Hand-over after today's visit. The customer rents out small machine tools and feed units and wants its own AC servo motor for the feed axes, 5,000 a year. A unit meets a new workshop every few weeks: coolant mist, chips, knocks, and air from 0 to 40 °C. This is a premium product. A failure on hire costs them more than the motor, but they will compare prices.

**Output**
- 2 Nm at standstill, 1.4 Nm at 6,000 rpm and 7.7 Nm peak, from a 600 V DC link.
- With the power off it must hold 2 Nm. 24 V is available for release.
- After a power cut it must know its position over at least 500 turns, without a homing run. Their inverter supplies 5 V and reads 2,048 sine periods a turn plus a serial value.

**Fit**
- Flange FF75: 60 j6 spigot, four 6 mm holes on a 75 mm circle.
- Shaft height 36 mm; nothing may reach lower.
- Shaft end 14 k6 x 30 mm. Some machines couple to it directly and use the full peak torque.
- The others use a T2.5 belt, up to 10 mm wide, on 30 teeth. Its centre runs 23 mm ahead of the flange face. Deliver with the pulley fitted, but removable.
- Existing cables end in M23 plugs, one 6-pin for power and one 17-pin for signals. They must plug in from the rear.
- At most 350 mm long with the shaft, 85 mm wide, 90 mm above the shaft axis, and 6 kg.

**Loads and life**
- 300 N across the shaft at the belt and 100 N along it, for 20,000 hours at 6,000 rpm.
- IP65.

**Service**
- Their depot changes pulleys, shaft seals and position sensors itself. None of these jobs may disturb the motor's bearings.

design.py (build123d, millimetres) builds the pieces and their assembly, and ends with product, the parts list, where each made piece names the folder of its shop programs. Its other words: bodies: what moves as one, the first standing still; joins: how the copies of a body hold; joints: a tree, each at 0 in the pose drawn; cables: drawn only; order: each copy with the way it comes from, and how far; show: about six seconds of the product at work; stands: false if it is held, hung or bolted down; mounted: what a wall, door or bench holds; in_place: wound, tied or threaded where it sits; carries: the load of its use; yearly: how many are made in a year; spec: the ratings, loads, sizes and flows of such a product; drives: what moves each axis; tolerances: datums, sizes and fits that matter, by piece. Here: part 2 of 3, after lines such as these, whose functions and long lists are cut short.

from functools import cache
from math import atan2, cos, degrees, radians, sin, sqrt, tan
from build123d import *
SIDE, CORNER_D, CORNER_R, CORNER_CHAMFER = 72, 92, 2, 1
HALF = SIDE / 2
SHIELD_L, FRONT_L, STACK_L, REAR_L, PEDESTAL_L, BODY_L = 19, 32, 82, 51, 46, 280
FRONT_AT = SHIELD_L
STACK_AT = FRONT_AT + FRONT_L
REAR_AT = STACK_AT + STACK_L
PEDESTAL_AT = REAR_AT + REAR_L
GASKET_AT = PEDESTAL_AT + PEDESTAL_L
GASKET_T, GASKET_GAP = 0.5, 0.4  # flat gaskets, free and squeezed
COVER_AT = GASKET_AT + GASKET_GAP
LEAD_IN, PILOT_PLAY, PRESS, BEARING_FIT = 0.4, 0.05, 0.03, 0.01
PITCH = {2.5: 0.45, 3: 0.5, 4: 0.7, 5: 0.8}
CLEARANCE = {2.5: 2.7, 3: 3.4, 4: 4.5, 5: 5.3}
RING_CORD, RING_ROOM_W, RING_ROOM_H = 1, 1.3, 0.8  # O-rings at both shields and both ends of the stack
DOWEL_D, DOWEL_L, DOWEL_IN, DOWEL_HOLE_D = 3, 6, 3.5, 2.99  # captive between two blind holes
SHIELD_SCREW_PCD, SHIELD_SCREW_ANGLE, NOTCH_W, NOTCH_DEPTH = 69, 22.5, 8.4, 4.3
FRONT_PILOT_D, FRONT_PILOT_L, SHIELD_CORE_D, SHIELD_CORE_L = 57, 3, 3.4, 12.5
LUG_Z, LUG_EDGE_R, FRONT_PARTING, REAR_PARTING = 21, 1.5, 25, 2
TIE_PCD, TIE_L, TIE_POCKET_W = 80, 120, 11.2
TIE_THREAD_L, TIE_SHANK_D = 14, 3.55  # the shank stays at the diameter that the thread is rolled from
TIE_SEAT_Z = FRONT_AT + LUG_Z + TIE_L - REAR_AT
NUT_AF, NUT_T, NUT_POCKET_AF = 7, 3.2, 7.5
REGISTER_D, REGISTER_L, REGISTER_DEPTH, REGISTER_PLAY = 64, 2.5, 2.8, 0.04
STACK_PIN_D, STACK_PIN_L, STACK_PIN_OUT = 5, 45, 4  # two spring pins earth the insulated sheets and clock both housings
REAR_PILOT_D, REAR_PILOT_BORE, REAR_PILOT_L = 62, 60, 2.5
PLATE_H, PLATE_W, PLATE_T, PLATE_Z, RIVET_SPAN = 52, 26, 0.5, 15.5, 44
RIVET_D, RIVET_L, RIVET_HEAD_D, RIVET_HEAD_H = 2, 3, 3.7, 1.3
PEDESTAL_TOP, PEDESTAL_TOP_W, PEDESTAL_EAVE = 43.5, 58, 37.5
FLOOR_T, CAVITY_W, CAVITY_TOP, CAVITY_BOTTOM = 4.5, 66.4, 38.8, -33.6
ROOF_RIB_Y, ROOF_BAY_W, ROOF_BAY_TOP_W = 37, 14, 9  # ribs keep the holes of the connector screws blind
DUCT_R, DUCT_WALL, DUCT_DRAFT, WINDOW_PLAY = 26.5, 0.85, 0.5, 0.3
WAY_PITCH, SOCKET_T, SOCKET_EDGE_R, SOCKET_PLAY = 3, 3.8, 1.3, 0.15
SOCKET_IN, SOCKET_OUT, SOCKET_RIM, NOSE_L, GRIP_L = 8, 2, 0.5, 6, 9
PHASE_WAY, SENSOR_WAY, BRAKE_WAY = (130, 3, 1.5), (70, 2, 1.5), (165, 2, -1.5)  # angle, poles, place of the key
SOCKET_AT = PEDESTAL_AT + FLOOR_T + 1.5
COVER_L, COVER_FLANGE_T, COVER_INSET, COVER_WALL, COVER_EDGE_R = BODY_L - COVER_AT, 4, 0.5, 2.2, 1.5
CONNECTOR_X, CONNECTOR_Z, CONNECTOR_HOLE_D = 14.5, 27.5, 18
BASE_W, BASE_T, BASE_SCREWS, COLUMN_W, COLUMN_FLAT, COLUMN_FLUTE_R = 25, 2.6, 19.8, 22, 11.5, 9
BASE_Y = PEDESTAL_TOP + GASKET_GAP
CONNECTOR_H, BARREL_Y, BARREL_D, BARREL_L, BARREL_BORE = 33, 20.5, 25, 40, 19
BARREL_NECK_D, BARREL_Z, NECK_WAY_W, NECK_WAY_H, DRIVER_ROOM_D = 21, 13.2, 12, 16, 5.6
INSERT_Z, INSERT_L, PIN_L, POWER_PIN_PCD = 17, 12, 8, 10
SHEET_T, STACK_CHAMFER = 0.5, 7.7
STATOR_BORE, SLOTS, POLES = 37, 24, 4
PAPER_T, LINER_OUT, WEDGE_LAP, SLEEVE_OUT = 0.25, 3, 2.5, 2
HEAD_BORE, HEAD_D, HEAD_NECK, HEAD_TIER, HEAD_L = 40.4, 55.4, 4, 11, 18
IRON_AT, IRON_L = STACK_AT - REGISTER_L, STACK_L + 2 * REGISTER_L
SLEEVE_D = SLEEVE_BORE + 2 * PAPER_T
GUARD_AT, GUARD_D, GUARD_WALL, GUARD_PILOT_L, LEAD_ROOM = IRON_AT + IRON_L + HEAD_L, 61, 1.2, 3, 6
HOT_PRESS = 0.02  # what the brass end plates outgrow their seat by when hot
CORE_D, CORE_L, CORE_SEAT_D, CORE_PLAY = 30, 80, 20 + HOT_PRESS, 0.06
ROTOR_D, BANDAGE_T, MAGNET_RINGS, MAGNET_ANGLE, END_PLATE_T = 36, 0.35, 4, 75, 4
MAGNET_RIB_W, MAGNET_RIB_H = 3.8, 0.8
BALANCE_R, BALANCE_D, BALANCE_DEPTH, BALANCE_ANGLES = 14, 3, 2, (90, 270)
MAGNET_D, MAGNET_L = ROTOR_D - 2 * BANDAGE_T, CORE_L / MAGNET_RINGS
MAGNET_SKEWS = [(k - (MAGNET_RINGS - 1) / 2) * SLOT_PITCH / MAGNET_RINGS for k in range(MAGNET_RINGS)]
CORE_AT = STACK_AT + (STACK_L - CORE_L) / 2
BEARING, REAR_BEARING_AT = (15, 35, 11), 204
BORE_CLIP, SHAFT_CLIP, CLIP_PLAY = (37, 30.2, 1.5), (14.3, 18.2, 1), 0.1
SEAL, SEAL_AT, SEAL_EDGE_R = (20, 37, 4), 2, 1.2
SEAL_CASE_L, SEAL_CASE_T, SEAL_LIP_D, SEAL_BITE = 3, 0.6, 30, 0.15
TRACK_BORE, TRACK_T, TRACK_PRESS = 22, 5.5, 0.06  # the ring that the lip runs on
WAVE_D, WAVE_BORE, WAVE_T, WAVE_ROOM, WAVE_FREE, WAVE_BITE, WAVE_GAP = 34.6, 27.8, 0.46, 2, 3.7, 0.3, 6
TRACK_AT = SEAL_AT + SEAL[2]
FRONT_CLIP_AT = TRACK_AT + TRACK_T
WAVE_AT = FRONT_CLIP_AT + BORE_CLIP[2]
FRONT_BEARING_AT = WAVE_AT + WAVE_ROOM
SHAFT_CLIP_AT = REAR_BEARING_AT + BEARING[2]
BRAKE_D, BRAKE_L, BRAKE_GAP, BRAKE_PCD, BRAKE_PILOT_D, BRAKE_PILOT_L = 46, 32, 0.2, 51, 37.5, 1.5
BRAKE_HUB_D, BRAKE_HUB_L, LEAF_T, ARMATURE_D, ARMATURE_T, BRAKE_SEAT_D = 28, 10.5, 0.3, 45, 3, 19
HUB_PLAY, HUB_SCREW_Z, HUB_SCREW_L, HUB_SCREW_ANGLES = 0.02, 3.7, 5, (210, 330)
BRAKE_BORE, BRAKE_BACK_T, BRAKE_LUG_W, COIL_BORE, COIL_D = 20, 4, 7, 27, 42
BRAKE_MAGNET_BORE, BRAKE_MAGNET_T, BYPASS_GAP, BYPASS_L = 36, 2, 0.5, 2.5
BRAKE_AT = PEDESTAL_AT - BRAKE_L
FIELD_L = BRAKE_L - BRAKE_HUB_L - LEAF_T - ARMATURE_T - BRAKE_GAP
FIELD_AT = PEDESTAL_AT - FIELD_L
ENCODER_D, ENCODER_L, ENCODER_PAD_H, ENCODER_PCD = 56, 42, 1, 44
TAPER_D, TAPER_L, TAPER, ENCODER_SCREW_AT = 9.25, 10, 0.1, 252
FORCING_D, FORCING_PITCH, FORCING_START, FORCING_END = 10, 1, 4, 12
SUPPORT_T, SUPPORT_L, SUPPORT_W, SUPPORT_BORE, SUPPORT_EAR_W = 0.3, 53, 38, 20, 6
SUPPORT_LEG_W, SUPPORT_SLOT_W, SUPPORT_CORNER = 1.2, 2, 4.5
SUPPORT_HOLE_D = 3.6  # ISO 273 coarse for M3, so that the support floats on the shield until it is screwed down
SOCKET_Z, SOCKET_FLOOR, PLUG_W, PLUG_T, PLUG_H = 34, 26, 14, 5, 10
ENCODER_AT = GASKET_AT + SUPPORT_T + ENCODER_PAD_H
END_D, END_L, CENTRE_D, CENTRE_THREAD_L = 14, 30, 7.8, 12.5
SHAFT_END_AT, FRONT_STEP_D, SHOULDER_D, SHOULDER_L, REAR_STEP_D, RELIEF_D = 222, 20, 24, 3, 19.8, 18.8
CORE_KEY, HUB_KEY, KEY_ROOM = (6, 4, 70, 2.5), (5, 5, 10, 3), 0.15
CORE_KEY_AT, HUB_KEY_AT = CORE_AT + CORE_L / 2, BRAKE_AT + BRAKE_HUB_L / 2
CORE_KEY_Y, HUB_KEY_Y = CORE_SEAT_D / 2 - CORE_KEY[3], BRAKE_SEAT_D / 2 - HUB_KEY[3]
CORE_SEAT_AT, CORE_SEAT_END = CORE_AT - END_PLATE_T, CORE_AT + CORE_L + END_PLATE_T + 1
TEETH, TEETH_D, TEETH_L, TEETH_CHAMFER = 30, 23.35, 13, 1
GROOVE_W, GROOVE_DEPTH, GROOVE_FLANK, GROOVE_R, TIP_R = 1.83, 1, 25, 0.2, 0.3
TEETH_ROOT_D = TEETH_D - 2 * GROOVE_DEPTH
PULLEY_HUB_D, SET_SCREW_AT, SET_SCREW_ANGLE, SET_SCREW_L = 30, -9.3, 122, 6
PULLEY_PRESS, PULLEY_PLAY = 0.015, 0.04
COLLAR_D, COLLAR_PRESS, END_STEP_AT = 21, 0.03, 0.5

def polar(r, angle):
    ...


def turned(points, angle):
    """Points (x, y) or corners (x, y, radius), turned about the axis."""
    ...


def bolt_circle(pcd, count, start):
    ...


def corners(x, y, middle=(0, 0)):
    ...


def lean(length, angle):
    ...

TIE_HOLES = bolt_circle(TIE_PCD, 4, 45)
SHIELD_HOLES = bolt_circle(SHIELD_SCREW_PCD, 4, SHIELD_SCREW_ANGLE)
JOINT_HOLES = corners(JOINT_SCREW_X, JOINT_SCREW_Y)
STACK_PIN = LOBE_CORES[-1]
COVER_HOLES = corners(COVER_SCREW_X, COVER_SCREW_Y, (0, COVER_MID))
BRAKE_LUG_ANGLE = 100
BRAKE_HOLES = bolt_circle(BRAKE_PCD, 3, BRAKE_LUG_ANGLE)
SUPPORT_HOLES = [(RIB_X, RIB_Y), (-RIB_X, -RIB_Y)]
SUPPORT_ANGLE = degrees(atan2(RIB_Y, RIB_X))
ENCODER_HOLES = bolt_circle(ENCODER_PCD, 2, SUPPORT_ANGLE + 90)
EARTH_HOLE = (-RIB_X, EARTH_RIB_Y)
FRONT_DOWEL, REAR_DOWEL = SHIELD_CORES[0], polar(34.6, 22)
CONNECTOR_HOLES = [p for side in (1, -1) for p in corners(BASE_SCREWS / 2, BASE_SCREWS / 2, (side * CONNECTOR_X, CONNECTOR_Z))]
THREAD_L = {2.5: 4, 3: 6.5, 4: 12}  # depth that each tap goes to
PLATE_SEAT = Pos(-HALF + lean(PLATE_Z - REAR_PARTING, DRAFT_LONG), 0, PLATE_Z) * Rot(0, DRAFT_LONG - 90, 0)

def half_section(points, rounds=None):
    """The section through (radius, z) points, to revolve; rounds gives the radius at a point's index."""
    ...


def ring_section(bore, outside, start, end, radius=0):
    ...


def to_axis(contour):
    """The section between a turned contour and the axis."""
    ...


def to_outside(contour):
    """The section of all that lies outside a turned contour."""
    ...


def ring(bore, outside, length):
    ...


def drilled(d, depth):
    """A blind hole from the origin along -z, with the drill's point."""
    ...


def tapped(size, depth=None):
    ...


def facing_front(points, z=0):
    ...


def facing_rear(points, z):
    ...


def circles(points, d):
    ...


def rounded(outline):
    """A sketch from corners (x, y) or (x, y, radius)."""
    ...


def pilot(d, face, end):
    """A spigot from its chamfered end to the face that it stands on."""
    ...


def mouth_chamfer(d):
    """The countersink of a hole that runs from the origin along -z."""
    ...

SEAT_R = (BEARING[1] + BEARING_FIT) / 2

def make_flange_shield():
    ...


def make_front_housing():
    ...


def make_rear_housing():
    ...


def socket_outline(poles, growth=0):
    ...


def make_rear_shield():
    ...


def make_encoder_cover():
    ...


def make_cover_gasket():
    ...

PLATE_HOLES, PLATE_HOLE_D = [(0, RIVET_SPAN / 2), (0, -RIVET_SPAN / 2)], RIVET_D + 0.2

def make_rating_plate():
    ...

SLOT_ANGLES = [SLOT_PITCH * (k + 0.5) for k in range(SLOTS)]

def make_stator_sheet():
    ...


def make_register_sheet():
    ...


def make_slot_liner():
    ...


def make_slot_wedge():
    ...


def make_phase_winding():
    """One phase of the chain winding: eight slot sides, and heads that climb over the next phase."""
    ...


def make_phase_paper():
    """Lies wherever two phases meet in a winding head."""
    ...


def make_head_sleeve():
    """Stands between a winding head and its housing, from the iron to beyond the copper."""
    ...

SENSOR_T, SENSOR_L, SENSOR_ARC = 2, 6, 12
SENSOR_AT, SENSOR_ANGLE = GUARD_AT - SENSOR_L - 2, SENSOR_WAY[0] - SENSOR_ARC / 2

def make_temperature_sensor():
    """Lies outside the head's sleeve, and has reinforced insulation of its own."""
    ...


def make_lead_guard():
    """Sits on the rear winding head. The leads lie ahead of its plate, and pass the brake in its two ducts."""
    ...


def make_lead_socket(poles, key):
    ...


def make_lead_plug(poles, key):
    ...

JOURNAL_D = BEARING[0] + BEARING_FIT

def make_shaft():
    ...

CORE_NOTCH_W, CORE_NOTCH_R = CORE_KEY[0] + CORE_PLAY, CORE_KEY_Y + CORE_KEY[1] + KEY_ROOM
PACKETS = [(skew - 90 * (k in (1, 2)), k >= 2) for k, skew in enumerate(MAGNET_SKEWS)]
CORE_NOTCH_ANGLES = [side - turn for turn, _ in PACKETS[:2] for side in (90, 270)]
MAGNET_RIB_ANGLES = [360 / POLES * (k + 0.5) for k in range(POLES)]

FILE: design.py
def make_rotor_sheet():
    """Ribs hold the magnets in their places; the notches lie under the poles' middles, where the core carries least flux."""
    outward = (Align.MIN, Align.CENTER)
    with BuildPart() as sheet:
        with BuildSketch():
            Circle(CORE_D / 2)
            for angle in MAGNET_RIB_ANGLES:
                Rectangle(CORE_D / 2 + MAGNET_RIB_H, MAGNET_RIB_W, angle, outward)
            Circle((CORE_SEAT_D + CORE_PLAY) / 2, mode=Mode.SUBTRACT)
            for angle in CORE_NOTCH_ANGLES:
                Rectangle(CORE_NOTCH_R, CORE_NOTCH_W, angle, outward, mode=Mode.SUBTRACT)
        extrude(amount=SHEET_T)
    return sheet.part


def chamfered_bore(d, length, lead=LEAD_IN):
    """A bore with a lead-in at both ends."""
    r = d / 2
    return [(r + lead, 0), (r, lead), (r, length - lead), (r + lead, length)]


END_PLATE_BORE = chamfered_bore(CORE_SEAT_D - HOT_PRESS - PRESS, END_PLATE_T, 0.3)


def make_end_plate():
    with BuildPart() as plate:
        revolve(half_section([*END_PLATE_BORE, (MAGNET_D / 2, END_PLATE_T), (MAGNET_D / 2, 0)]), Axis.Z)
        with Locations((BALANCE_R, 0, END_PLATE_T)):
            add(drilled(BALANCE_D, BALANCE_DEPTH), mode=Mode.SUBTRACT)
    return plate.part


def make_magnet():
    with BuildPart() as magnet:
        revolve(ring_section(CORE_D + 0.1, MAGNET_D, 0.05, MAGNET_L - 0.05), Axis.Z, MAGNET_ANGLE)
    return magnet.part


def make_bandage():
    return ring(MAGNET_D + 0.04, ROTOR_D, CORE_L + 2 * END_PLATE_T)


def pulley_teeth():
    root, beyond = TEETH_ROOT_D / 2, TEETH_D / 2 + 0.3
    floor, mouth = GROOVE_W / 2 - lean(GROOVE_DEPTH, GROOVE_FLANK), GROOVE_W / 2 + lean(0.3, GROOVE_FLANK)
    with BuildSketch() as sketch:
        Circle(TEETH_D / 2)
        with PolarLocations(0, TEETH, 180 / TEETH):
            add(rounded([(root, -floor, GROOVE_R), (beyond, -mouth), (beyond, mouth), (root, floor, GROOVE_R)]), mode=Mode.SUBTRACT)
        fillet(sketch.vertices().filter_by(lambda v: Vector(v).length > TEETH_D / 2 - 0.01 and abs(v.Y) > 1e-6), TIP_R)
    return sketch.sketch


PULLEY_SEAT_D, PULLEY_GUIDE_D = END_D - PULLEY_PRESS, END_D + PULLEY_PLAY
PULLEY_BORE = [*chamfered_bore(PULLEY_SEAT_D, END_L, 0.1)[:2], (PULLEY_SEAT_D / 2, TEETH_L),
               (PULLEY_GUIDE_D / 2, TEETH_L + 0.3), *chamfered_bore(PULLEY_GUIDE_D, END_L, 0.3)[2:]]
PULLEY_NOSE = [(TEETH_ROOT_D / 2 - 0.4, 0), (TEETH_D / 2 + 0.1, TEETH_CHAMFER)]
SET_SCREW_Z = END_L + SET_SCREW_AT


def make_pulley():
    # The teeth end at the hub, where no hob runs out: they are pressed from powder
    with BuildPart() as pulley:
        extrude(pulley_teeth(), TEETH_L)
        revolve(to_outside(PULLEY_NOSE), Axis.Z, mode=Mode.SUBTRACT)
        revolve(ring_section(0, PULLEY_HUB_D, TEETH_L, END_L), Axis.Z)
        revolve(to_axis(PULLEY_BORE), Axis.Z, mode=Mode.SUBTRACT)
        with Locations(Plane((PULLEY_HUB_D / 2, 0, SET_SCREW_Z), z_dir=(1, 0, 0))):
            Hole(5 / 2, PULLEY_HUB_D / 2)
            add(mouth_chamfer(5), mode=Mode.SUBTRACT)
    return pulley.part


COLLAR_L = FRONT_BEARING_AT
COLLAR_BORE = chamfered_bore(JOURNAL_D - COLLAR_PRESS, COLLAR_L, 0.3)
COLLAR_OUTSIDE = [*pilot(SEAL[0], SEAL_AT + SEAL_CASE_L, 0), (COLLAR_D / 2, SEAL_AT + SEAL_CASE_L), (COLLAR_D / 2, COLLAR_L)]


def make_collar():
    with BuildPart() as collar:
        revolve(half_section(COLLAR_BORE + COLLAR_OUTSIDE[::-1]), Axis.Z)
    return collar.part


TRACK_OUTSIDE = pilot(2 * SEAT_R + TRACK_PRESS, 0, TRACK_T)


def make_seal_track():
    """Pressed into the bearing's bore as far as the circlip."""
    with BuildPart() as track:
        revolve(half_section([(TRACK_BORE / 2, TRACK_T), *TRACK_OUTSIDE, (TRACK_BORE / 2, 0)]), Axis.Z)
    return track.part


# Brake: the magnet ring drives flux through both poles and the armature, which it pulls with 510 N: 2.4 N m.
# The coil's 400 ampere-turns turn that flux into the bypass gap behind it; under 25 N are left, and the leaf lifts 32.
OUTER_POLE_L = FIELD_L - BRAKE_BACK_T - BRAKE_MAGNET_T
COIL_SUNK, BYPASS_Z = 0.3, OUTER_POLE_L - BYPASS_L


def make_brake_inner_pole():
    back, (angle, poles, _) = FIELD_L - BRAKE_BACK_T, BRAKE_WAY
    points = [(BRAKE_BORE / 2, 0), (COIL_BORE / 2, 0), (COIL_BORE / 2, back), (BRAKE_D / 2, back), (BRAKE_D / 2, FIELD_L),
              *pilot(BRAKE_PILOT_D - PILOT_PLAY, FIELD_L, FIELD_L + BRAKE_PILOT_L)[::-1], (BRAKE_BORE / 2, FIELD_L + BRAKE_PILOT_L)]
    with BuildPart() as pole:
        revolve(half_section(points), Axis.Z)
        # Three lugs for the screws, and one for the socket
        with BuildSketch(Plane.XY.offset(back)):
            with PolarLocations(0, len(BRAKE_HOLES), BRAKE_LUG_ANGLE):
                SlotCenterPoint((BRAKE_D / 2, 0), (BRAKE_PCD / 2, 0), BRAKE_LUG_W)
            with PolarLocations(DUCT_R - 1, 1, angle):
                add(socket_outline(poles, 2))
        extrude(amount=BRAKE_BACK_T)
        with Locations(facing_rear(BRAKE_HOLES, FIELD_L)):
            Hole(3 / 2, BRAKE_BACK_T)
        with BuildSketch(Plane.XY.offset(SOCKET_AT - SOCKET_IN - FIELD_AT)):
            with PolarLocations(DUCT_R, 1, angle):
                add(socket_outline(poles))
        extrude(amount=SOCKET_IN, mode=Mode.SUBTRACT)
    return pole.part


def make_brake_outer_pole():
    bypass = COIL_BORE / 2 + BYPASS_GAP
    points = [(COIL_D / 2, 0), (BRAKE_D / 2, 0), (BRAKE_D / 2, OUTER_POLE_L), (bypass, OUTER_POLE_L), (bypass, BYPASS_Z), (COIL_D / 2, BYPASS_Z)]
    with BuildPart() as pole:
        revolve(half_section(points), Axis.Z)
    return pole.part


def make_brake_magnet():
    return ring(BRAKE_MAGNET_BORE, BRAKE_D - 1, BRAKE_MAGNET_T)


def make_brake_coil():
    return ring(COIL_BORE, COIL_D, BYPASS_Z - COIL_SUNK)


LEAF_D, LEAF_BORE, LEAF_RIVET_D = 35, 24, 3
LEAF_RIVETS = bolt_circle((LEAF_D + LEAF_BORE) / 2, 6, 0)


def make_brake_hub():
    neck, flange = BRAKE_HUB_D / 2, BRAKE_HUB_L - 3
    with BuildPart() as hub:
        revolve(half_section([*chamfered_bore(BRAKE_SEAT_D, BRAKE_HUB_L), (LEAF_D / 2, BRAKE_HUB_L), (LEAF_D / 2, flange), (neck, flange), (neck, 0)]), Axis.Z)
        Box(HUB_KEY[0] + 0.03, HUB_KEY_Y + HUB_KEY[1] + KEY_ROOM, BRAKE_HUB_L, align=(Align.CENTER, Align.MIN, Align.MIN), mode=Mode.SUBTRACT)
        with Locations(*[Plane((*polar(neck, a), HUB_SCREW_Z), z_dir=(*polar(1, a), 0)) for a in HUB_SCREW_ANGLES]):
            Hole(4 / 2, neck / 2)
        extrude(Pos(0, 0, BRAKE_HUB_L) * circles(LEAF_RIVETS[::2], LEAF_RIVET_D), LEAF_T)
    return hub.part


def make_brake_leaf():
    with BuildPart() as leaf:
        add(ring(LEAF_BORE, LEAF_D, LEAF_T))
        extrude(circles(LEAF_RIVETS, LEAF_RIVET_D), LEAF_T, mode=Mode.SUBTRACT)
    return leaf.part


def make_brake_armature():
    with BuildPart() as armature:
        add(ring(BRAKE_BORE + 1, ARMATURE_D, ARMATURE_T))
        extrude(circles(LEAF_RIVETS[::2], LEAF_RIVET_D + 2), ARMATURE_T / 3, mode=Mode.SUBTRACT)
        extrude(circles(LEAF_RIVETS[1::2], LEAF_RIVET_D), -LEAF_T)
    return armature.part


# Encoder
ENCODER_NOSE_L, ENCODER_SHAFT_D, ENCODER_WALL, DISC_Z, BOARD_Z = 12, 14, 1.2, 14, 19


def plug_outline(play):
    """The plug seen from above, with the rib that keys it."""
    with BuildSketch(Plane((0, SOCKET_FLOOR, SOCKET_Z), x_dir=(1, 0, 0), z_dir=(0, 1, 0))) as sketch:
        Rectangle(PLUG_W + play, PLUG_T + play)
        with Locations((0, -PLUG_T / 2)):
            Rectangle(3 + play, 1.4 + play)
    return sketch.sketch


def make_encoder_body():
    with BuildPart() as body:
        opening = FORCING_D / 2 + 0.4  # lets the forcing screw through
        revolve(half_section([(opening, 0), (ENCODER_D / 2, 0), (ENCODER_D / 2, ENCODER_L), (opening, ENCODER_L)], {2: 2}), Axis.Z)
        room, journal = ENCODER_D / 2 - ENCODER_WALL, ENCODER_SHAFT_D / 2 + 0.03
        revolve(to_axis([(journal, 0), (journal, ENCODER_NOSE_L), (room, ENCODER_NOSE_L), (room, ENCODER_L - ENCODER_WALL)]), Axis.Z, mode=Mode.SUBTRACT)
        extrude(circles(ENCODER_HOLES, SUPPORT_EAR_W), -ENCODER_PAD_H)
        with Locations(facing_front(ENCODER_HOLES, -ENCODER_PAD_H)):
            add(tapped(3), mode=Mode.SUBTRACT)
        with Locations((0, SOCKET_FLOOR + 1.5, SOCKET_Z)):
            Box(PLUG_W + 3, 7, PLUG_T + 4)
        extrude(plug_outline(0), PLUG_H, mode=Mode.SUBTRACT)
    return body.part


def make_encoder_shaft():
    mouth, seat, r = SHAFT_END_AT - ENCODER_AT, ENCODER_SCREW_AT - ENCODER_AT, ENCODER_SHAFT_D / 2
    bore, disc = CLEARANCE[5] / 2, ENCODER_D / 2 - 7
    core, forcing, start, end = (FORCING_D - FORCING_PITCH) / 2, FORCING_D / 2, seat + FORCING_START, seat + FORCING_END
    points = [(bore, mouth - TAPER_L), ((TAPER_D - TAPER * TAPER_L) / 2, mouth - TAPER_L), ((TAPER_D + 2 * TAPER) / 2, mouth + 2), (r, mouth + 2),
              (r, DISC_Z), (disc, DISC_Z), (disc, DISC_Z + 1), (r, DISC_Z + 1), (r, end),
              (forcing, end), (forcing, start), (core, start), (core, seat), (bore, seat)]
    with BuildPart() as shaft:
        revolve(half_section(points), Axis.Z)
    return shaft.part


def make_encoder_board():
    """The scanning board, with its chips behind and its reading head over the code disc."""
    with BuildPart() as board:
        add(ring(ENCODER_SHAFT_D + 3, ENCODER_D - 2 * ENCODER_WALL, 1.6))
        with PolarLocations(ENCODER_D / 2 - 10, 5, 90):
            Box(7, 7, 3, align=(Align.CENTER, Align.CENTER, Align.MIN))
        with Locations((0, ENCODER_D / 2 - 10)):
            Box(8, 6, BOARD_Z - DISC_Z - 2, align=(Align.CENTER, Align.CENTER, Align.MAX))
    return board.part


def make_encoder_plug():
    with BuildPart() as plug:
        extrude(plug_outline(2 * PRESS), PLUG_H)
        chamfer(plug.faces().sort_by(Axis.Y)[0].edges(), 0.3)
    return plug.part


def support_outline():
    """A rectangle with an ear in the middle of each side, two for the shield and two for the encoder, as corners (x, y, radius)."""
    u, v, ear = SUPPORT_L / 2, SUPPORT_W / 2, SUPPORT_EAR_W / 2
    quarter = [(Vector(*SUPPORT_HOLES[0]).length + ear, ear, ear - 0.1), (u, ear, 1), (u, v, 2), (ear, v, 1), (ear, ENCODER_PCD / 2 + ear, ear - 0.1)]
    half = quarter + [(-x, y, r) for x, y, r in reversed(quarter)]
    return turned(half, SUPPORT_ANGLE) + turned(half, SUPPORT_ANGLE + 180)


def support_slots():
    """The centres of both ends of the slot behind each side."""
    inset, short = SUPPORT_LEG_W + SUPPORT_SLOT_W / 2, SUPPORT_CORNER + SUPPORT_SLOT_W / 2
    sides = [(SUPPORT_L / 2, SUPPORT_W / 2), (SUPPORT_W / 2, SUPPORT_L / 2)] * 2
    return [turned([(out - inset, short - along), (out - inset, along - short)], SUPPORT_ANGLE + 90 * k) for k, (out, along) in enumerate(sides)]


def make_torque_support():
    """Each ear hangs on two slender legs. They bend with the shaft's run-out, 220 N/mm at most, and take the encoder's torque
    along their length, 1800 N m a radian."""
    with BuildPart() as support:
        with BuildSketch():
            add(rounded(support_outline()))
            Circle(SUPPORT_BORE / 2, mode=Mode.SUBTRACT)
            add(circles(SUPPORT_HOLES, SUPPORT_HOLE_D), mode=Mode.SUBTRACT)
            add(circles(ENCODER_HOLES, CLEARANCE[3]), mode=Mode.SUBTRACT)
            for start, end in support_slots():
                SlotCenterPoint((Vector(start) + Vector(end)) / 2, end, SUPPORT_SLOT_W, mode=Mode.SUBTRACT)
        extrude(amount=SUPPORT_T)
    return support.part


# Connectors stand on y = 0 and open toward +z
UPRIGHT = Plane((0, 0, 0), x_dir=(1, 0, 0), z_dir=(0, 1, 0))
BASE_HOLES = corners(BASE_SCREWS / 2, BASE_SCREWS / 2)
POWER_PINS = bolt_circle(POWER_PIN_PCD, 6, 0)
SIGNAL_PINS = bolt_circle(13, 11, 90) + bolt_circle(6.4, 6, 0)


def connector_base(thickness):
    with BuildPart() as base:
        with BuildSketch(UPRIGHT):
            RectangleRounded(BASE_W, BASE_W, (BASE_W - BASE_SCREWS) / 2)
            Circle(CONNECTOR_HOLE_D / 2, mode=Mode.SUBTRACT)
            add(circles(BASE_HOLES, CLEARANCE[2.5]), mode=Mode.SUBTRACT)
        extrude(amount=thickness)
    return base.part


def make_connector_gasket():
    return connector_base(GASKET_T)


@cache
def make_connector_housing():
    """Flange, column and barrel are one sealed casting. Flutes run past its neck, so that a straight driver reaches all four screws."""
    r, neck, thread_r, bore = BARREL_D / 2, BARREL_NECK_D / 2, 23 / 2, BARREL_BORE / 2
    barrel = [(neck, 0), (neck, BARREL_Z), (r - 1, BARREL_Z), (r, BARREL_Z + 1), (r, BARREL_L - 15), (thread_r - 0.8, BARREL_L - 15),
              (thread_r - 0.8, BARREL_L - 12.8), (thread_r, BARREL_L - 12), (thread_r, BARREL_L - 0.8), (thread_r - 0.8, BARREL_L)]
    room = [(bore - 1, INSERT_Z - 2.5), (bore - 1, INSERT_Z), (bore, INSERT_Z), (bore, BARREL_L)]
    axis = Axis((0, BARREL_Y, 0), (0, 0, 1))
    with BuildPart() as housing:
        with BuildSketch(UPRIGHT) as column:
            Rectangle(COLUMN_W, COLUMN_W)
            chamfer(column.vertices(), (COLUMN_W - COLUMN_FLAT) / 2)
            with PolarLocations(COLUMN_W / 2 + COLUMN_FLUTE_R, 4, 45):
                Circle(COLUMN_FLUTE_R, mode=Mode.SUBTRACT)
        extrude(amount=CONNECTOR_H)
        chamfer(housing.faces().sort_by(Axis.Y)[-1].edges(), 0.4)
        revolve(Pos(0, BARREL_Y) * to_axis(barrel), axis)
        extrude(UPRIGHT * circles(BASE_HOLES, DRIVER_ROOM_D), CONNECTOR_H, mode=Mode.SUBTRACT)
        add(connector_base(BASE_T))
        extrude(UPRIGHT * circles([(0, 0)], CONNECTOR_HOLE_D), CONNECTOR_H - 3, mode=Mode.SUBTRACT)
        with BuildSketch():
            with Locations((0, BARREL_Y)):
                SlotOverall(NECK_WAY_H, NECK_WAY_W, rotation=90)
        extrude(amount=INSERT_Z, mode=Mode.SUBTRACT)
        revolve(Pos(0, BARREL_Y) * to_axis(room), axis, mode=Mode.SUBTRACT)
    return housing.part


def contact_insert(pins, d):
    with BuildPart() as insert:
        Cylinder(BARREL_BORE / 2, INSERT_L, align=(Align.CENTER, Align.CENTER, Align.MIN))
        extrude(circles(pins, d), INSERT_L + PIN_L)
        with Locations((0, BARREL_BORE / 2 - 1)):
            Box(2, 1.6, INSERT_L + PIN_L + 2, align=(Align.CENTER, Align.CENTER, Align.MIN))  # key for the mating plug
    return insert.part


def make_power_insert():
    return contact_insert(POWER_PINS, 2)


def make_signal_insert():
    return contact_insert(SIGNAL_PINS, 1)


LUG_T, LUG_L, LUG_BARREL_D, LOCK_WASHER_T = 0.8, 8, 2.8, 0.4


def make_earth_lug():
    with BuildPart() as lug:
        with BuildSketch():
            Circle(2.8)
            Rectangle(2, LUG_L - 1, align=(Align.CENTER, Align.MIN))
            Circle(1.6, mode=Mode.SUBTRACT)
        extrude(amount=LUG_T)
        with Locations((0, LUG_L - 2, LUG_BARREL_D / 2 + 0.1)):
            Cylinder(LUG_BARREL_D / 2, 4, rotation=(90, 0, 0))
    return lug.part


def make_earth_washer():
    # Its teeth are drawn pressed flat
    return ring(3.2, 6, LOCK_WASHER_T)


# Standard parts
CAP_HEAD = {2.5: (4.5, 2), 3: (5.5, 2.5), 4: (7, 3), 5: (8.5, 4)}  # ISO 4762: head, key


def lobed_socket(points):
    """ISO 10664 hexalobular recess, by its size over the points."""
    with BuildSketch() as sketch:
        Circle(points / 2)
        with PolarLocations(0.55 * points, 6):
            Circle(0.19 * points, mode=Mode.SUBTRACT)
    return sketch.sketch


def screw(size, length, head_d, head_h, edge_r, socket):
    r, tip = size / 2, 0.12 * size
    with BuildPart() as part:
        revolve(half_section([(0, -length), (r - tip, -length), (r, tip - length), (r, 0), (head_d / 2, 0), (head_d / 2, head_h), (0, head_h)], {5: edge_r}), Axis.Z)
        extrude(Pos(0, 0, head_h) * socket, -0.55 * head_h, mode=Mode.SUBTRACT)
    return part.part


def hexagon(af):
    with BuildSketch() as sketch:
        RegularPolygon(af / 2, 6, major_radius=False)
    return sketch.sketch


def make_cap_screw(size, length):
    return screw(size, length, CAP_HEAD[size][0], size, 0.1 * size, hexagon(CAP_HEAD[size][1]))


TIE_HEAD = [(TIE_SHANK_D / 2, 0), (CAP_HEAD[4][0] / 2, 0), (CAP_HEAD[4][0] / 2, 3.6), (CAP_HEAD[4][0] / 2 - 0.4, 4)]
TIE_SOCKET_DEPTH = 2.2


def make_tie_screw():
    """An ISO 4762 M4 head on a shank that is longer than that standard lists."""
    with BuildPart() as part:
        revolve(to_axis([(2, -TIE_L), (2, TIE_THREAD_L - TIE_L), (TIE_SHANK_D / 2, TIE_THREAD_L - TIE_L), *TIE_HEAD]), Axis.Z)
        extrude(Pos(0, 0, TIE_HEAD[-1][1]) * hexagon(CAP_HEAD[4][1]), -TIE_SOCKET_DEPTH, mode=Mode.SUBTRACT)
    return part.part


def make_shield_screw():
    return screw(4, 25, 7, 4, 0.7, lobed_socket(3.9))


def make_connector_screw():
    return screw(2.5, 6, 5, 2, 1.1, lobed_socket(2.4))


def make_set_screw(size, length):
    r, tip = size / 2, 0.12 * size
    with BuildPart() as part:
        revolve(to_axis([(r - tip, -length), (r, tip - length), (r, 0)]), Axis.Z)
        extrude(hexagon(size / 2), -0.4 * length, mode=Mode.SUBTRACT)
    return part.part


def make_tie_nut():
    with BuildPart() as nut:
        extrude(hexagon(NUT_AF), NUT_T)
        revolve(half_section([(2, 0), (NUT_AF / 2, 0), (NUT_AF / 2 + 2, NUT_T / 2), (NUT_AF / 2, NUT_T), (2, NUT_T)]), Axis.Z, mode=Mode.INTERSECT)
    return nut.part


def make_dowel():
    with BuildPart() as dowel:
        Cylinder(DOWEL_D / 2, DOWEL_L, align=(Align.CENTER, Align.CENTER, Align.MIN))
        chamfer(dowel.edges().filter_by(GeomType.CIRCLE), 0.2)
    return dowel.part


def make_stack_pin():
    # It springs open to 5.5 when free, and is drawn only PRESS over its hole
    r = (STACK_PIN_D + PRESS) / 2
    with BuildPart() as pin:
        revolve(half_section([(r - 1, 0), (r - 0.3, 0), (r, 1), (r, STACK_PIN_L - 1), (r - 0.3, STACK_PIN_L), (r - 1, STACK_PIN_L)]), Axis.Z)
        Box(0.4, STACK_PIN_D, STACK_PIN_L, align=(Align.CENTER, Align.MIN, Align.MIN), mode=Mode.SUBTRACT)
    return pin.part


def make_plate_rivet():
    r = RIVET_D / 2 + 0.02
    points = [(0, -RIVET_L), (r - 0.2, -RIVET_L), (r, 0.4 - RIVET_L), (r, 0), (RIVET_HEAD_D / 2, 0), (RIVET_HEAD_D / 2, RIVET_HEAD_H), (0, RIVET_HEAD_H)]
    with BuildPart() as rivet:
        revolve(half_section(points, {5: RIVET_HEAD_H - 0.1}), Axis.Z)
    return rivet.part


def make_key(width, height, length):
    with BuildPart() as key:
        with BuildSketch(UPRIGHT):
            SlotOverall(length, width, rotation=90)
        extrude(amount=height)
    return key.part


INNER_RING_T = 3.2


def make_inner_ring(bore, outside, width):
    with BuildPart() as part:
        r = bore / 2 + INNER_RING_T
        revolve(half_section([(bore / 2, 0), (r, 0), (r, width), (bore / 2, width)], {0: 0.6, 3: 0.6}), Axis.Z)
    return part.part


def make_outer_ring(bore, outside, width):
    with BuildPart() as part:
        r = bore / 2 + INNER_RING_T + 0.05
        revolve(half_section([(r, 0), (outside / 2, 0), (outside / 2, width), (r, width)], {1: 0.6, 2: 0.6}), Axis.Z)
    return part.part


def make_circlip(groove_d, edge_d, thickness):
    """DIN 472 in a bore or DIN 471 on a shaft, with an eye at both ends."""
    inside = groove_d > edge_d
    eye_r, eye_angle = (edge_d / 2 - 0.2, 14) if inside else (edge_d / 2 + 0.2, 16)
    with BuildPart() as clip:
        with BuildSketch():
            Circle(max(groove_d, edge_d) / 2)
            Circle(min(groove_d, edge_d) / 2, mode=Mode.SUBTRACT)
            Polygon((0, 0), polar(SIDE, -eye_angle), polar(SIDE, eye_angle), align=None, mode=Mode.SUBTRACT)
            with Locations(polar(eye_r, eye_angle), polar(eye_r, -eye_angle)):
                Circle(2.2 if inside else 1.5)
                Circle(1 if inside else 0.75, mode=Mode.SUBTRACT)
        extrude(amount=thickness)
    return clip.part

def make_wave_spring():
    # Squeezed from WAVE_FREE to WAVE_ROOM, and drawn only WAVE_BITE into circlip and bearing
    rise = (WAVE_ROOM + WAVE_BITE - WAVE_T) / 2
    angles = [WAVE_GAP / 2 + (360 - WAVE_GAP) * k / 36 for k in range(37)]
    with BuildPart() as spring:
        with BuildLine(mode=Mode.PRIVATE):
            rims = [Spline([(*polar(d / 2, a), rise * (1 + cos(radians(3 * a))) - WAVE_BITE / 2) for a in angles]) for d in (WAVE_BORE, WAVE_D)]
        add(Solid.extrude(Face.make_surface_from_curves(*(rim.edge() for rim in rims)), (0, 0, WAVE_T)))
    return spring.part


SEAL_BORE_R = (SEAL[0] - PRESS) / 2


def make_seal_case():
    inner, outer, t = SEAL_BORE_R, SEAL[1] / 2, SEAL_CASE_T
    points = [(inner, 0), (outer, 0), (outer, SEAL_CASE_L), (outer - t, SEAL_CASE_L), (outer - t, t), (inner + t, t), (inner + t, SEAL_CASE_L), (inner, SEAL_CASE_L)]
    with BuildPart() as case:
        revolve(half_section(points, {0: t + 0.1, 1: SEAL_EDGE_R, 4: SEAL_EDGE_R - t}), Axis.Z)
    return case.part


def make_shaft_seal():
    """The gamma ring's rubber. Its lip is bent further than it sits, and drawn only SEAL_BITE into the track"""
    seat, lip, face = SEAL_BORE_R + SEAL_CASE_T, SEAL_LIP_D / 2, SEAL[2] + SEAL_BITE
    points = [(seat, SEAL_CASE_T), (seat + 3, SEAL_CASE_T), (seat + 3, 1.8), (seat + 1.4, 1.8), (lip + 0.3, face - 0.6), (lip, face),
              (lip - 0.4, face), (seat, 2.4)]
    with BuildPart() as seal:
        revolve(half_section(points), Axis.Z)
    return seal.part


def make_o_ring(bore):
    with BuildPart() as part:
        Torus((bore + RING_CORD) / 2, RING_CORD / 2)
    return part.part


# Placing
MOTOR = Plane((0, 0, HALF), x_dir=(-1, 0, 0), z_dir=(0, 1, 0))
STATOR_SHEETS, REGISTER_SHEETS, ROTOR_SHEETS = (round(length / SHEET_T) for length in (STACK_L, REGISTER_L, CORE_L))
CONNECTOR_AT = PEDESTAL_AT + CONNECTOR_Z
POWER_X, SIGNAL_X = -CONNECTOR_X, CONNECTOR_X
MAGNET_ANGLES = [360 / POLES * pole + skew for skew in MAGNET_SKEWS for pole in range(POLES)]
LUG_ANGLE = -70


def at(station, xy=(0, 0), turn=0, flip=False):
    return MOTOR.location * Pos(*xy, station) * Rot(0, 0, turn) * Rot(180 * flip, 0, 0)


def in_core(sheet):
    turn, flip = PACKETS[sheet * MAGNET_RINGS // ROTOR_SHEETS]
    return at(CORE_AT + (sheet + flip) * SHEET_T, turn=turn, flip=flip)


def on_way(way, station):
    return at(station, polar(DUCT_R, way[0]), way[0])


def radial(station, r, angle):
    return at(station, polar(r, angle), angle) * Rot(0, 90, 0)


def point(x, y, station):
    return [round(v, 3) for v in MOTOR.from_local_coords((x, y, station))]


if __name__ == "__main__":
    stator_sheet, register_sheet, rotor_sheet = make_stator_sheet(), make_register_sheet(), make_rotor_sheet()
    liner, wedge, phase, magnet, end_plate = make_slot_liner(), make_slot_wedge(), make_phase_winding(), make_magnet(), make_end_plate()
    shield_screw, connector_screw, tie_nut, dowel, rivet = make_shield_screw(), make_connector_screw(), make_tie_nut(), make_dowel(), make_plate_rivet()
    tie_screw, joint_screw, brake_screw, short_screw = make_tie_screw(), make_cap_screw(3, 10), make_cap_screw(3, 8), make_cap_screw(3, 6)
    connector_gasket, stator_ring, stack_pin = make_connector_gasket(), make_o_ring(REGISTER_D), make_stack_pin()
    phase_paper, head_sleeve, hub_screw, core_key = make_phase_paper(), make_head_sleeve(), make_set_screw(4, HUB_SCREW_L), make_key(*CORE_KEY[:3])
    heads = [at(IRON_AT, flip=True), at(IRON_AT + IRON_L)]
    assembly = Compound(children=[
        at(0) * make_flange_shield(),  # Flange shield-1
        at(FRONT_AT) * make_front_housing(),  # Front housing-1
        at(REAR_AT) * make_rear_housing(),  # Rear housing-1
        at(PEDESTAL_AT) * make_rear_shield(),  # Rear shield-1
        at(COVER_AT) * make_encoder_cover(),  # Encoder cover-1
        at(GASKET_AT + (GASKET_GAP - GASKET_T) / 2) * make_cover_gasket(),  # Cover gasket-1
        at(REAR_AT) * PLATE_SEAT * make_rating_plate(),  # Rating plate-1
        *[at(REAR_AT) * PLATE_SEAT * Pos(*p, PLATE_T) * rivet for p in PLATE_HOLES],  # Plate rivet
        *[at(STACK_AT + k * SHEET_T) * stator_sheet for k in range(STATOR_SHEETS)],  # Stator sheet
        *[at(end + k * SHEET_T) * register_sheet for end in (IRON_AT, REAR_AT) for k in range(REGISTER_SHEETS)],  # Register sheet
        *[at(station, STACK_PIN) * stack_pin for station in (STACK_AT - STACK_PIN_OUT, REAR_AT + STACK_PIN_OUT - STACK_PIN_L)],  # Stack pin
        *[at(IRON_AT - LINER_OUT, turn=a) * liner for a in SLOT_ANGLES],  # Slot liner
        *[at(IRON_AT - LINER_OUT, turn=a) * wedge for a in SLOT_ANGLES],  # Slot wedge
        *[at(IRON_AT, turn=60 * k) * phase for k in range(3)],  # Phase winding
        *[head * phase_paper for head in heads],  # Phase paper
        *[head * head_sleeve for head in heads],  # Head sleeve
        at(SENSOR_AT, turn=SENSOR_ANGLE) * make_temperature_sensor(),  # Temperature sensor-1
        at(GUARD_AT) * make_lead_guard(),  # Lead guard-1
        on_way(PHASE_WAY, SOCKET_AT) * make_lead_socket(*PHASE_WAY[1:]),  # Phase socket-1
        on_way(SENSOR_WAY, SOCKET_AT) * make_lead_socket(*SENSOR_WAY[1:]),  # Sensor socket-1
        on_way(BRAKE_WAY, SOCKET_AT) * make_lead_socket(*BRAKE_WAY[1:]),  # Brake socket-1
        on_way(PHASE_WAY, SOCKET_AT + SOCKET_OUT) * make_lead_plug(*PHASE_WAY[1:]),  # Phase plug-1
        on_way(SENSOR_WAY, SOCKET_AT + SOCKET_OUT) * make_lead_plug(*SENSOR_WAY[1:]),  # Sensor plug-1
        on_way(BRAKE_WAY, SOCKET_AT + SOCKET_OUT) * make_lead_plug(*BRAKE_WAY[1:]),  # Brake plug-1
        at(0) * make_shaft(),  # Shaft-1
        *[at(CORE_KEY_AT, turn=a) * Pos(0, CORE_KEY_Y) * core_key for a in (0, 180)],  # Core key
        *[in_core(k) * rotor_sheet for k in range(ROTOR_SHEETS)],  # Rotor sheet
        at(CORE_AT, turn=BALANCE_ANGLES[0], flip=True) * end_plate,  # End plate-1
        at(CORE_AT + CORE_L, turn=BALANCE_ANGLES[1]) * end_plate,  # End plate-2
        *[at(CORE_AT + k // POLES * MAGNET_L, turn=a - MAGNET_ANGLE / 2) * magnet for k, a in enumerate(MAGNET_ANGLES)],  # Magnet
        at(CORE_SEAT_AT) * make_bandage(),  # Bandage-1
        at(-END_L, turn=SET_SCREW_ANGLE) * make_pulley(),  # Pulley-1
        radial(SET_SCREW_AT, END_D / 2 + SET_SCREW_L, SET_SCREW_ANGLE) * make_set_screw(5, SET_SCREW_L),  # Set screw-1
        at(0) * make_collar(),  # Collar-1
        at(SEAL_AT) * make_seal_case(),  # Seal case-1
        at(SEAL_AT) * make_shaft_seal(),  # Shaft seal-1
        at(TRACK_AT) * make_seal_track(),  # Seal track-1
        at(FRONT_CLIP_AT) * make_circlip(*BORE_CLIP),  # Front circlip-1
        at(WAVE_AT) * make_wave_spring(),  # Wave spring-1
        at(FRONT_BEARING_AT) * make_inner_ring(*BEARING),  # Front bearing inner ring-1
        at(FRONT_BEARING_AT) * make_outer_ring(*BEARING),  # Front bearing outer ring-1
        at(REAR_BEARING_AT) * make_inner_ring(*BEARING),  # Rear bearing inner ring-1
        at(REAR_BEARING_AT) * make_outer_ring(*BEARING),  # Rear bearing outer ring-1
        at(REAR_BEARING_AT - BORE_CLIP[2]) * make_circlip(*BORE_CLIP),  # Rear circlip-1
        at(SHAFT_CLIP_AT) * make_circlip(*SHAFT_CLIP),  # Shaft circlip-1
        at(HUB_KEY_AT, (0, HUB_KEY_Y)) * make_key(*HUB_KEY[:3]),  # Hub key-1
        *[radial(BRAKE_AT + HUB_SCREW_Z, (BRAKE_SEAT_D - HUB_PLAY) / 2 + HUB_SCREW_L, a) * hub_screw for a in HUB_SCREW_ANGLES],  # Hub screw
        at(BRAKE_AT) * make_brake_hub(),  # Brake hub-1
        at(BRAKE_AT + BRAKE_HUB_L) * make_brake_leaf(),  # Brake leaf-1
        at(BRAKE_AT + BRAKE_HUB_L + LEAF_T) * make_brake_armature(),  # Brake armature-1
        at(FIELD_AT) * make_brake_inner_pole(),  # Brake inner pole-1
        at(FIELD_AT) * make_brake_outer_pole(),  # Brake outer pole-1
        at(FIELD_AT + OUTER_POLE_L) * make_brake_magnet(),  # Brake magnet-1
        at(FIELD_AT + COIL_SUNK) * make_brake_coil(),  # Brake coil-1
        at(ENCODER_AT) * make_encoder_body(),  # Encoder body-1
        at(ENCODER_AT) * make_encoder_shaft(),  # Encoder shaft-1
        at(ENCODER_AT + BOARD_Z) * make_encoder_board(),  # Encoder board-1
        at(ENCODER_AT) * make_encoder_plug(),  # Encoder plug-1
        at(ENCODER_SCREW_AT) * make_cap_screw(5, 50),  # Encoder screw-1
        at(GASKET_AT) * make_torque_support(),  # Torque support-1
        *[at(GASKET_AT, p, flip=True) * short_screw for p in ENCODER_HOLES],  # Support screw
        *[at(GASKET_AT + SUPPORT_T, p) * short_screw for p in SUPPORT_HOLES],  # Support screw
        at(GASKET_AT, EARTH_HOLE, LUG_ANGLE) * make_earth_lug(),  # Earth lug-1
        at(GASKET_AT + LUG_T, EARTH_HOLE) * make_earth_washer(),  # Earth washer-1
        at(GASKET_AT + LUG_T + LOCK_WASHER_T, EARTH_HOLE) * short_screw,  # Earth screw-1
        at(CONNECTOR_AT, (POWER_X, BASE_Y)) * make_connector_housing(),  # Power connector-1
        at(CONNECTOR_AT, (SIGNAL_X, BASE_Y)) * make_connector_housing(),  # Signal connector-1
        at(CONNECTOR_AT + INSERT_Z, (POWER_X, BASE_Y + BARREL_Y)) * make_power_insert(),  # Power insert-1
        at(CONNECTOR_AT + INSERT_Z, (SIGNAL_X, BASE_Y + BARREL_Y)) * make_signal_insert(),  # Signal insert-1
        *[at(CONNECTOR_AT, (x, PEDESTAL_TOP + (GASKET_GAP - GASKET_T) / 2)) * connector_gasket for x in (POWER_X, SIGNAL_X)],  # Connector gasket
        *[at(PEDESTAL_AT + z, (x, BASE_Y + BASE_T)) * UPRIGHT.location * connector_screw for x, z in CONNECTOR_HOLES],  # Connector screw
        at(FRONT_AT + RING_ROOM_H / 2) * make_o_ring(FRONT_PILOT_D),  # Front O-ring-1
        at(PEDESTAL_AT - RING_ROOM_H / 2) * make_o_ring(REAR_PILOT_D),  # Rear O-ring-1
        *[at(station) * stator_ring for station in (STACK_AT - RING_ROOM_H / 2, REAR_AT + RING_ROOM_H / 2)],  # Stator O-ring
        at(FRONT_AT + DOWEL_IN - DOWEL_L, FRONT_DOWEL) * dowel,  # Dowel-1
        at(PEDESTAL_AT - DOWEL_IN, REAR_DOWEL) * dowel,  # Dowel-2
        *[at(NOTCH_DEPTH, p, flip=True) * shield_screw for p in SHIELD_HOLES],  # Shield screw
        *[at(REAR_AT + TIE_SEAT_Z, p) * tie_screw for p in TIE_HOLES],  # Tie screw
        *[at(FRONT_AT + LUG_Z, p, 75 + 90 * k) * tie_nut for k, p in enumerate(TIE_HOLES)],  # Tie nut
        *[at(PEDESTAL_AT + FLOOR_T, p) * joint_screw for p in JOINT_HOLES],  # Rear shield screw
        *[at(PEDESTAL_AT + FLOOR_T, p) * brake_screw for p in BRAKE_HOLES],  # Brake screw
        *[at(COVER_AT + COVER_FLANGE_T, p) * joint_screw for p in COVER_HOLES],  # Cover screw
    ])


# Wiring
FRONT, REAR, UP, DOWN = [0, -1, 0], [0, 1, 0], [0, 0, 1], [0, 0, -1]
LEAD_D, LEAD_BEND = 1.5, 4.6


def cable(d, colour, way):
    return {"d": d, "finish": f"{colour} plastic", "through": [["frame", point(*p), heading] for p, heading in way]}


def round_head(r, angle, station, way=1):
    return (*polar(r, angle), station), [way * sin(radians(angle)), 0, way * cos(radians(angle))]


def in_line(way, pole, station, r=DUCT_R):
    """A point in line with one pole of a lead socket."""
    angle, poles, _ = way
    return (*turned([(r, WAY_PITCH * (pole - (poles - 1) / 2))], angle)[0], station), REAR


def to_pin(x, pin):
    """Up through the pedestal and round the connector's elbow to the back of a pin."""
    x, height, station = x + pin[0], BASE_Y + BARREL_Y + pin[1], CONNECTOR_AT - pin[1] / 2
    return [((x, ROOF_RIB_Y - 1, station), UP), ((x, height - 2 * LEAD_BEND, station), UP),
            ((x, height, station + 2 * LEAD_BEND), REAR), ((x, height, CONNECTOR_AT + INSERT_Z), REAR)]


def phase_lead(colour, pole, laced):
    """From its coil over the end of the winding head, and through the duct to the socket."""
    start = [round_head(r, angle, GUARD_AT + LEAD_D / 2, -1) for r, angle in laced] or [in_line(PHASE_WAY, pole, GUARD_AT)]
    return cable(LEAD_D, colour, start + [in_line(PHASE_WAY, pole, station) for station in (GUARD_AT + LEAD_ROOM, SOCKET_AT - SOCKET_IN)])


def star_link(start, end):
    """The inner ends of two phases, joined inside the rear winding head."""
    return cable(1.2, "white", [round_head(HEAD_BORE / 2 - 0.6, start + (end - start) * k / 3, GUARD_AT - GUARD_PILOT_L - 1.5) for k in range(4)])


def sensor_lead(colour, pole):
    over = SLEEVE_D / 2 + 0.65
    way = [(SENSOR_AT + SENSOR_L, over), (GUARD_AT + SLEEVE_OUT, over), (GUARD_AT + LEAD_ROOM, DUCT_R + 1.05), (SOCKET_AT - SOCKET_IN, DUCT_R)]
    return cable(1.2, colour, [in_line(SENSOR_WAY, pole, station, r) for station, r in way])


def pigtail(d, colour, way, pole, x, pin, by=()):
    """From a lead plug to its pin in a connector."""
    return cable(d, colour, [in_line(way, pole, SOCKET_AT + SOCKET_OUT + GRIP_L), *[((*p, CONNECTOR_AT), UP) for p in by], *to_pin(x, pin)])


def earth_lead():
    dx, dy = polar(1, 90 + LUG_ANGLE)
    lug = (EARTH_HOLE[0] + LUG_L * dx, EARTH_HOLE[1] + LUG_L * dy, GASKET_AT + LUG_BARREL_D / 2)
    return cable(LEAD_D, "green", [(lug, [-dx, 0, dy]), ((POWER_X - 2, 26, GASKET_AT - 6), FRONT), *to_pin(POWER_X, POWER_PINS[4])])


def encoder_harness(dx):
    # A bundle of cores that fan out to their pins behind the insert
    height, station = SOCKET_FLOOR + PLUG_H - 2.5, CONNECTOR_AT - 3
    return cable(3, "grey", [((dx, height, ENCODER_AT + SOCKET_Z - PLUG_T / 2), FRONT), ((SIGNAL_X + dx, height - 3, station + 13), FRONT),
                             ((SIGNAL_X + dx, PEDESTAL_TOP, station), UP), ((SIGNAL_X + dx, BASE_Y + BARREL_Y - 13, station), UP),
                             ((SIGNAL_X + dx, BASE_Y + BARREL_Y, station + 13), REAR), ((SIGNAL_X + dx, BASE_Y + BARREL_Y, CONNECTOR_AT + INSERT_Z), REAR)])


# Product
def copies(name, count, first=1):
    return [f"{name}-{k}" for k in range(first, first + count)]


def put(names, way, travel):
    return {"put": [names] if isinstance(names, str) else names, "from": way, "travel": travel}


def made(folder, material, finish):
    return {"folder": folder, "material": material, "finish": finish}


def bought(name, material, finish, grams, **more):
    return {"bought": name, "material": material, "finish": finish, "grams": grams, **more}


def thread(male, size, start, end):
    return {"male": male, "d": size, "pitch": PITCH[size], "from": start, "to": end}


PAINT = "#565b60 paint"  # the motor is sprayed whole, so that joint faces and screw seats stay bare and earthed; listed by piece
SHEET_STEEL = "electrical steel M400-50A"  # fully annealed, to EN 10106
BALL_BEARING = "deep-groove ball bearing 6202-2Z/C3, filled for life with polyurea grease for 150 C, dynamic load rating at least 8.06 kN"
BRAKE_FIELD = "permanent-magnet holding brake 2 Nm 24 V 10 W, field part"
BRAKE_ROTOR = "holding brake 2 Nm, armature riveted to leaf spring and hub"
ENCODER = f"multiturn absolute encoder 5 V, 2048 sine periods, 4096 turns, EnDat, forcing thread M{FORCING_D}x{FORCING_PITCH} in its hollow shaft"
POWER_SOCKET = "M23 angled power receptacle, 6 pins, 630 V 20 A, IP67"
SIGNAL_SOCKET = "M23 angled signal receptacle, 17 pins, IP67"
GAMMA_RING = f"gamma ring {SEAL[0]}x{SEAL[1]}x{SEAL[2]}, axial lip seal in a plated case"
IRON = copies("Register sheet", REGISTER_SHEETS) + copies("Stator sheet", STATOR_SHEETS) + copies("Register sheet", REGISTER_SHEETS, REGISTER_SHEETS + 1)
CORE, MAGNETS = copies("Rotor sheet", ROTOR_SHEETS), copies("Magnet", POLES * MAGNET_RINGS)
ARMATURE = ["Brake hub-1", "Brake leaf-1", "Brake armature-1"]
FIELD = ["Brake inner pole-1", "Brake outer pole-1", "Brake magnet-1", "Brake coil-1", "Brake socket-1"]
LEAD_PLUGS = ["Phase", "Sensor", "Brake"]
SLOT_PHASE = [f"Phase winding-{(1, 3, 2)[(k + 1) // 2 % 3]}" for k in range(SLOTS)]


def outward(angle):
    return [-cos(radians(angle)), 0, sin(radians(angle))]


product = {
    "name": "AC servo motor",
    "yearly": 5000,
    "pieces": {
        "Flange shield": made("flange_shield", "aluminium A380", "aluminium"),  # bare face, painted sides
        "Front housing": made("front_housing", "aluminium A380", PAINT),
        "Rear housing": made("rear_housing", "aluminium A380", PAINT),
        "Rear shield": made("rear_shield", "aluminium A380", PAINT),
        "Encoder cover": made("encoder_cover", "aluminium A380", PAINT),
        "Cover gasket": made("cover_gasket", "rubber FKM", "black rubber"),
        "Rating plate": made("rating_plate", "aluminium 5052-H32", "#35302b paint"),
        "Stator sheet": made("stator_sheet", SHEET_STEEL, PAINT),
        "Register sheet": made("register_sheet", SHEET_STEEL, "steel"),
        "Lead guard": made("lead_guard", "PPS-GF40", "black plastic"),
        "Shaft": made("shaft", "steel C45", "steel"),
        "Rotor sheet": made("rotor_sheet", SHEET_STEEL, "steel"),
        "End plate": made("end_plate", "brass C360", "brass"),
        "Pulley": made("pulley", "sintered steel", "steel"),
        "Collar": made("collar", "free-cutting steel 11SMnPb30", "zinc steel"),
        "Seal track": made("seal_track", "stainless steel 303", "stainless steel"),
        "Torque support": made("torque_support", "stainless spring steel 301", "stainless steel"),
        "Tie screw": {**made("tie_screw", "bolt steel 23MnB4", PAINT), "threads": [thread(True, 4, [0, 0, TIE_THREAD_L - TIE_L], [0, 0, -TIE_L])]},
        # Of windings and bandage only wire and tape are bought; the maker winds them
        "Phase winding": bought("enamelled copper wire 0.63 class F, wound to 4 x 37 turns", "copper", "copper", 125),
        "Slot liner": bought("pre-formed slot liner of 0.25 aramid paper", "aramid paper", "#e8e0c8 plastic", 0.4),
        "Slot wedge": bought("pre-formed U-shaped slot wedge of 0.25 aramid paper", "aramid paper", "#c9b27c plastic", 0.15),
        "Phase paper": bought("pre-cut phase separators of 0.25 aramid paper, set of six", "aramid paper", "#e8e0c8 plastic", 0.6, flexible=True),
        "Head sleeve": bought("wound tube of 0.25 aramid paper", "aramid paper", "#e8e0c8 plastic", 0.85),
        "Temperature sensor": bought("temperature sensor KTY84-130, bead and leads double-insulated for protective separation, 6 kV", "polyimide", "#b5722a plastic", 0.15),
        "Phase socket": bought("keyed crimp socket, 3 poles at 3 mm, 600 V 12 A", "PA6-GF30 V0", "white plastic", 0.6),
        "Phase plug": bought("keyed crimp plug, 3 poles at 3 mm, 600 V 12 A", "PA6-GF30 V0", "white plastic", 0.9),
        "Sensor socket": bought("keyed crimp socket, 2 poles at 3 mm, coding A", "PA6-GF30 V0", "white plastic", 0.4),
        "Sensor plug": bought("keyed crimp plug, 2 poles at 3 mm, coding A", "PA6-GF30 V0", "white plastic", 0.6),
        "Brake plug": bought("keyed crimp plug, 2 poles at 3 mm, coding B", "PA6-GF30 V0", "black plastic", 0.6),
        "Magnet": bought("sintered NdFeB arc magnet N35SH", "NdFeB", "nickel", 8),
        "Bandage": bought("glass fibre tape in epoxy", "glass fibre", "#cdbf8a plastic", 6),
        "Brake inner pole": bought(BRAKE_FIELD, "steel", "zinc steel", 85, threads=[thread(False, 3, [*p, FIELD_L], [*p, FIELD_L - BRAKE_BACK_T]) for p in BRAKE_HOLES]),
        "Brake outer pole": bought(BRAKE_FIELD, "steel", "zinc steel", 41),
        "Brake magnet": bought(BRAKE_FIELD, "NdFeB", "nickel", 9),
        "Brake coil": bought(BRAKE_FIELD, "copper", "copper", 38),
        "Brake socket": bought(BRAKE_FIELD, "PA6-GF30 V0", "black plastic", 0.4),
        "Brake hub": bought(BRAKE_ROTOR, "stainless steel", "stainless steel", 34, threads=[
            thread(False, 4, [*polar(BRAKE_HUB_D / 2, a), HUB_SCREW_Z], [*polar(BRAKE_SEAT_D / 2, a), HUB_SCREW_Z]) for a in HUB_SCREW_ANGLES]),
        "Brake leaf": bought(BRAKE_ROTOR, "spring steel", "blackened steel", 1.1),
        "Brake armature": bought(BRAKE_ROTOR, "steel", "steel", 29),
        "Encoder body": bought(ENCODER, "aluminium", "aluminium", 170, threads=[thread(False, 3, [*p, -ENCODER_PAD_H], [*p, THREAD_L[3] - ENCODER_PAD_H]) for p in ENCODER_HOLES]),
        "Encoder shaft": bought(ENCODER, "stainless steel", "stainless steel", 43),
        "Encoder board": bought(ENCODER, "FR4", "green plastic", 15),
        "Encoder plug": bought("keyed crimp plug, 12 pins", "PA6", "white plastic", 2),
        "Power connector": bought(POWER_SOCKET, "zinc", PAINT, 73),
        "Power insert": bought(POWER_SOCKET, "PBT-GF30 V0", "black plastic", 12),
        "Signal connector": bought(SIGNAL_SOCKET, "zinc", PAINT, 73),
        "Signal insert": bought(SIGNAL_SOCKET, "PBT-GF30 V0", "black plastic", 10),
        "Connector gasket": bought("flat gasket for an M23 flange 25 x 25", "rubber FKM", "black rubber", 0.3),
        "Earth lug": bought("crimp ring terminal DIN 46234 3-1", "copper", "tin", 0.35),
        "Earth washer": bought("serrated lock washer DIN 6798 A 3.2", "spring steel", "zinc steel", 0.06),
        "Front bearing inner ring": {"bought": BALL_BEARING, "material": "steel", "finish": "steel"},
        "Front bearing outer ring": {"bought": BALL_BEARING, "material": "steel", "finish": "steel"},
        "Rear bearing inner ring": {"bought": BALL_BEARING, "material": "steel", "finish": "steel"},
        "Rear bearing outer ring": {"bought": BALL_BEARING, "material": "steel", "finish": "steel"},
        "Wave spring": bought(f"split wave spring for a {BEARING[1]} bore, strip {WAVE_T}, free height {WAVE_FREE}, 100 N at {WAVE_ROOM}", "spring steel", "blackened steel", 1.2, flexible=True),
        "Front circlip": bought("circlip DIN 472 35x1.5", "spring steel", "blackened steel", 4, flexible=True),
        "Rear circlip": bought("circlip DIN 472 35x1.5", "spring steel", "blackened steel", 4, flexible=True),
        "Shaft circlip": bought("circlip DIN 471 15x1", "spring steel", "blackened steel", 0.7, flexible=True),
        "Seal case": bought(GAMMA_RING, "steel", "zinc steel", 5.5),
        "Shaft seal": bought(GAMMA_RING, "rubber FKM", "black rubber", 1.2),
        "Front O-ring": {"bought": f"ORING {FRONT_PILOT_D}x{RING_CORD}", "material": "rubber FKM"},
        "Stator O-ring": {"bought": f"ORING {REGISTER_D}x{RING_CORD}", "material": "rubber FKM"},
        "Rear O-ring": {"bought": f"ORING {REAR_PILOT_D}x{RING_CORD}", "material": "rubber FKM"},
        "Hub key": bought("parallel key DIN 6885 A 5x5x10", "steel C45", "steel", 1.8),
        "Core key": bought("low parallel key DIN 6885-3 A 6x4x70", "steel C45", "steel", 13),
        "Dowel": {"bought": f"ISO2338 {DOWEL_D}x{DOWEL_L}"},
        "Stack pin": bought(f"slotted spring pin ISO 8752 {STACK_PIN_D}x{STACK_PIN_L}", "spring steel", "steel", 4.2),
        "Plate rivet": bought("round-head grooved pin ISO 8746 2x3", "stainless steel", "stainless steel", 0.2),
        "Shield screw": bought("hexalobular cap screw ISO 14579 M4x25", "steel", "zinc steel", 3.2, threads=[thread(True, 4, [0, 0, 0], [0, 0, -25])]),
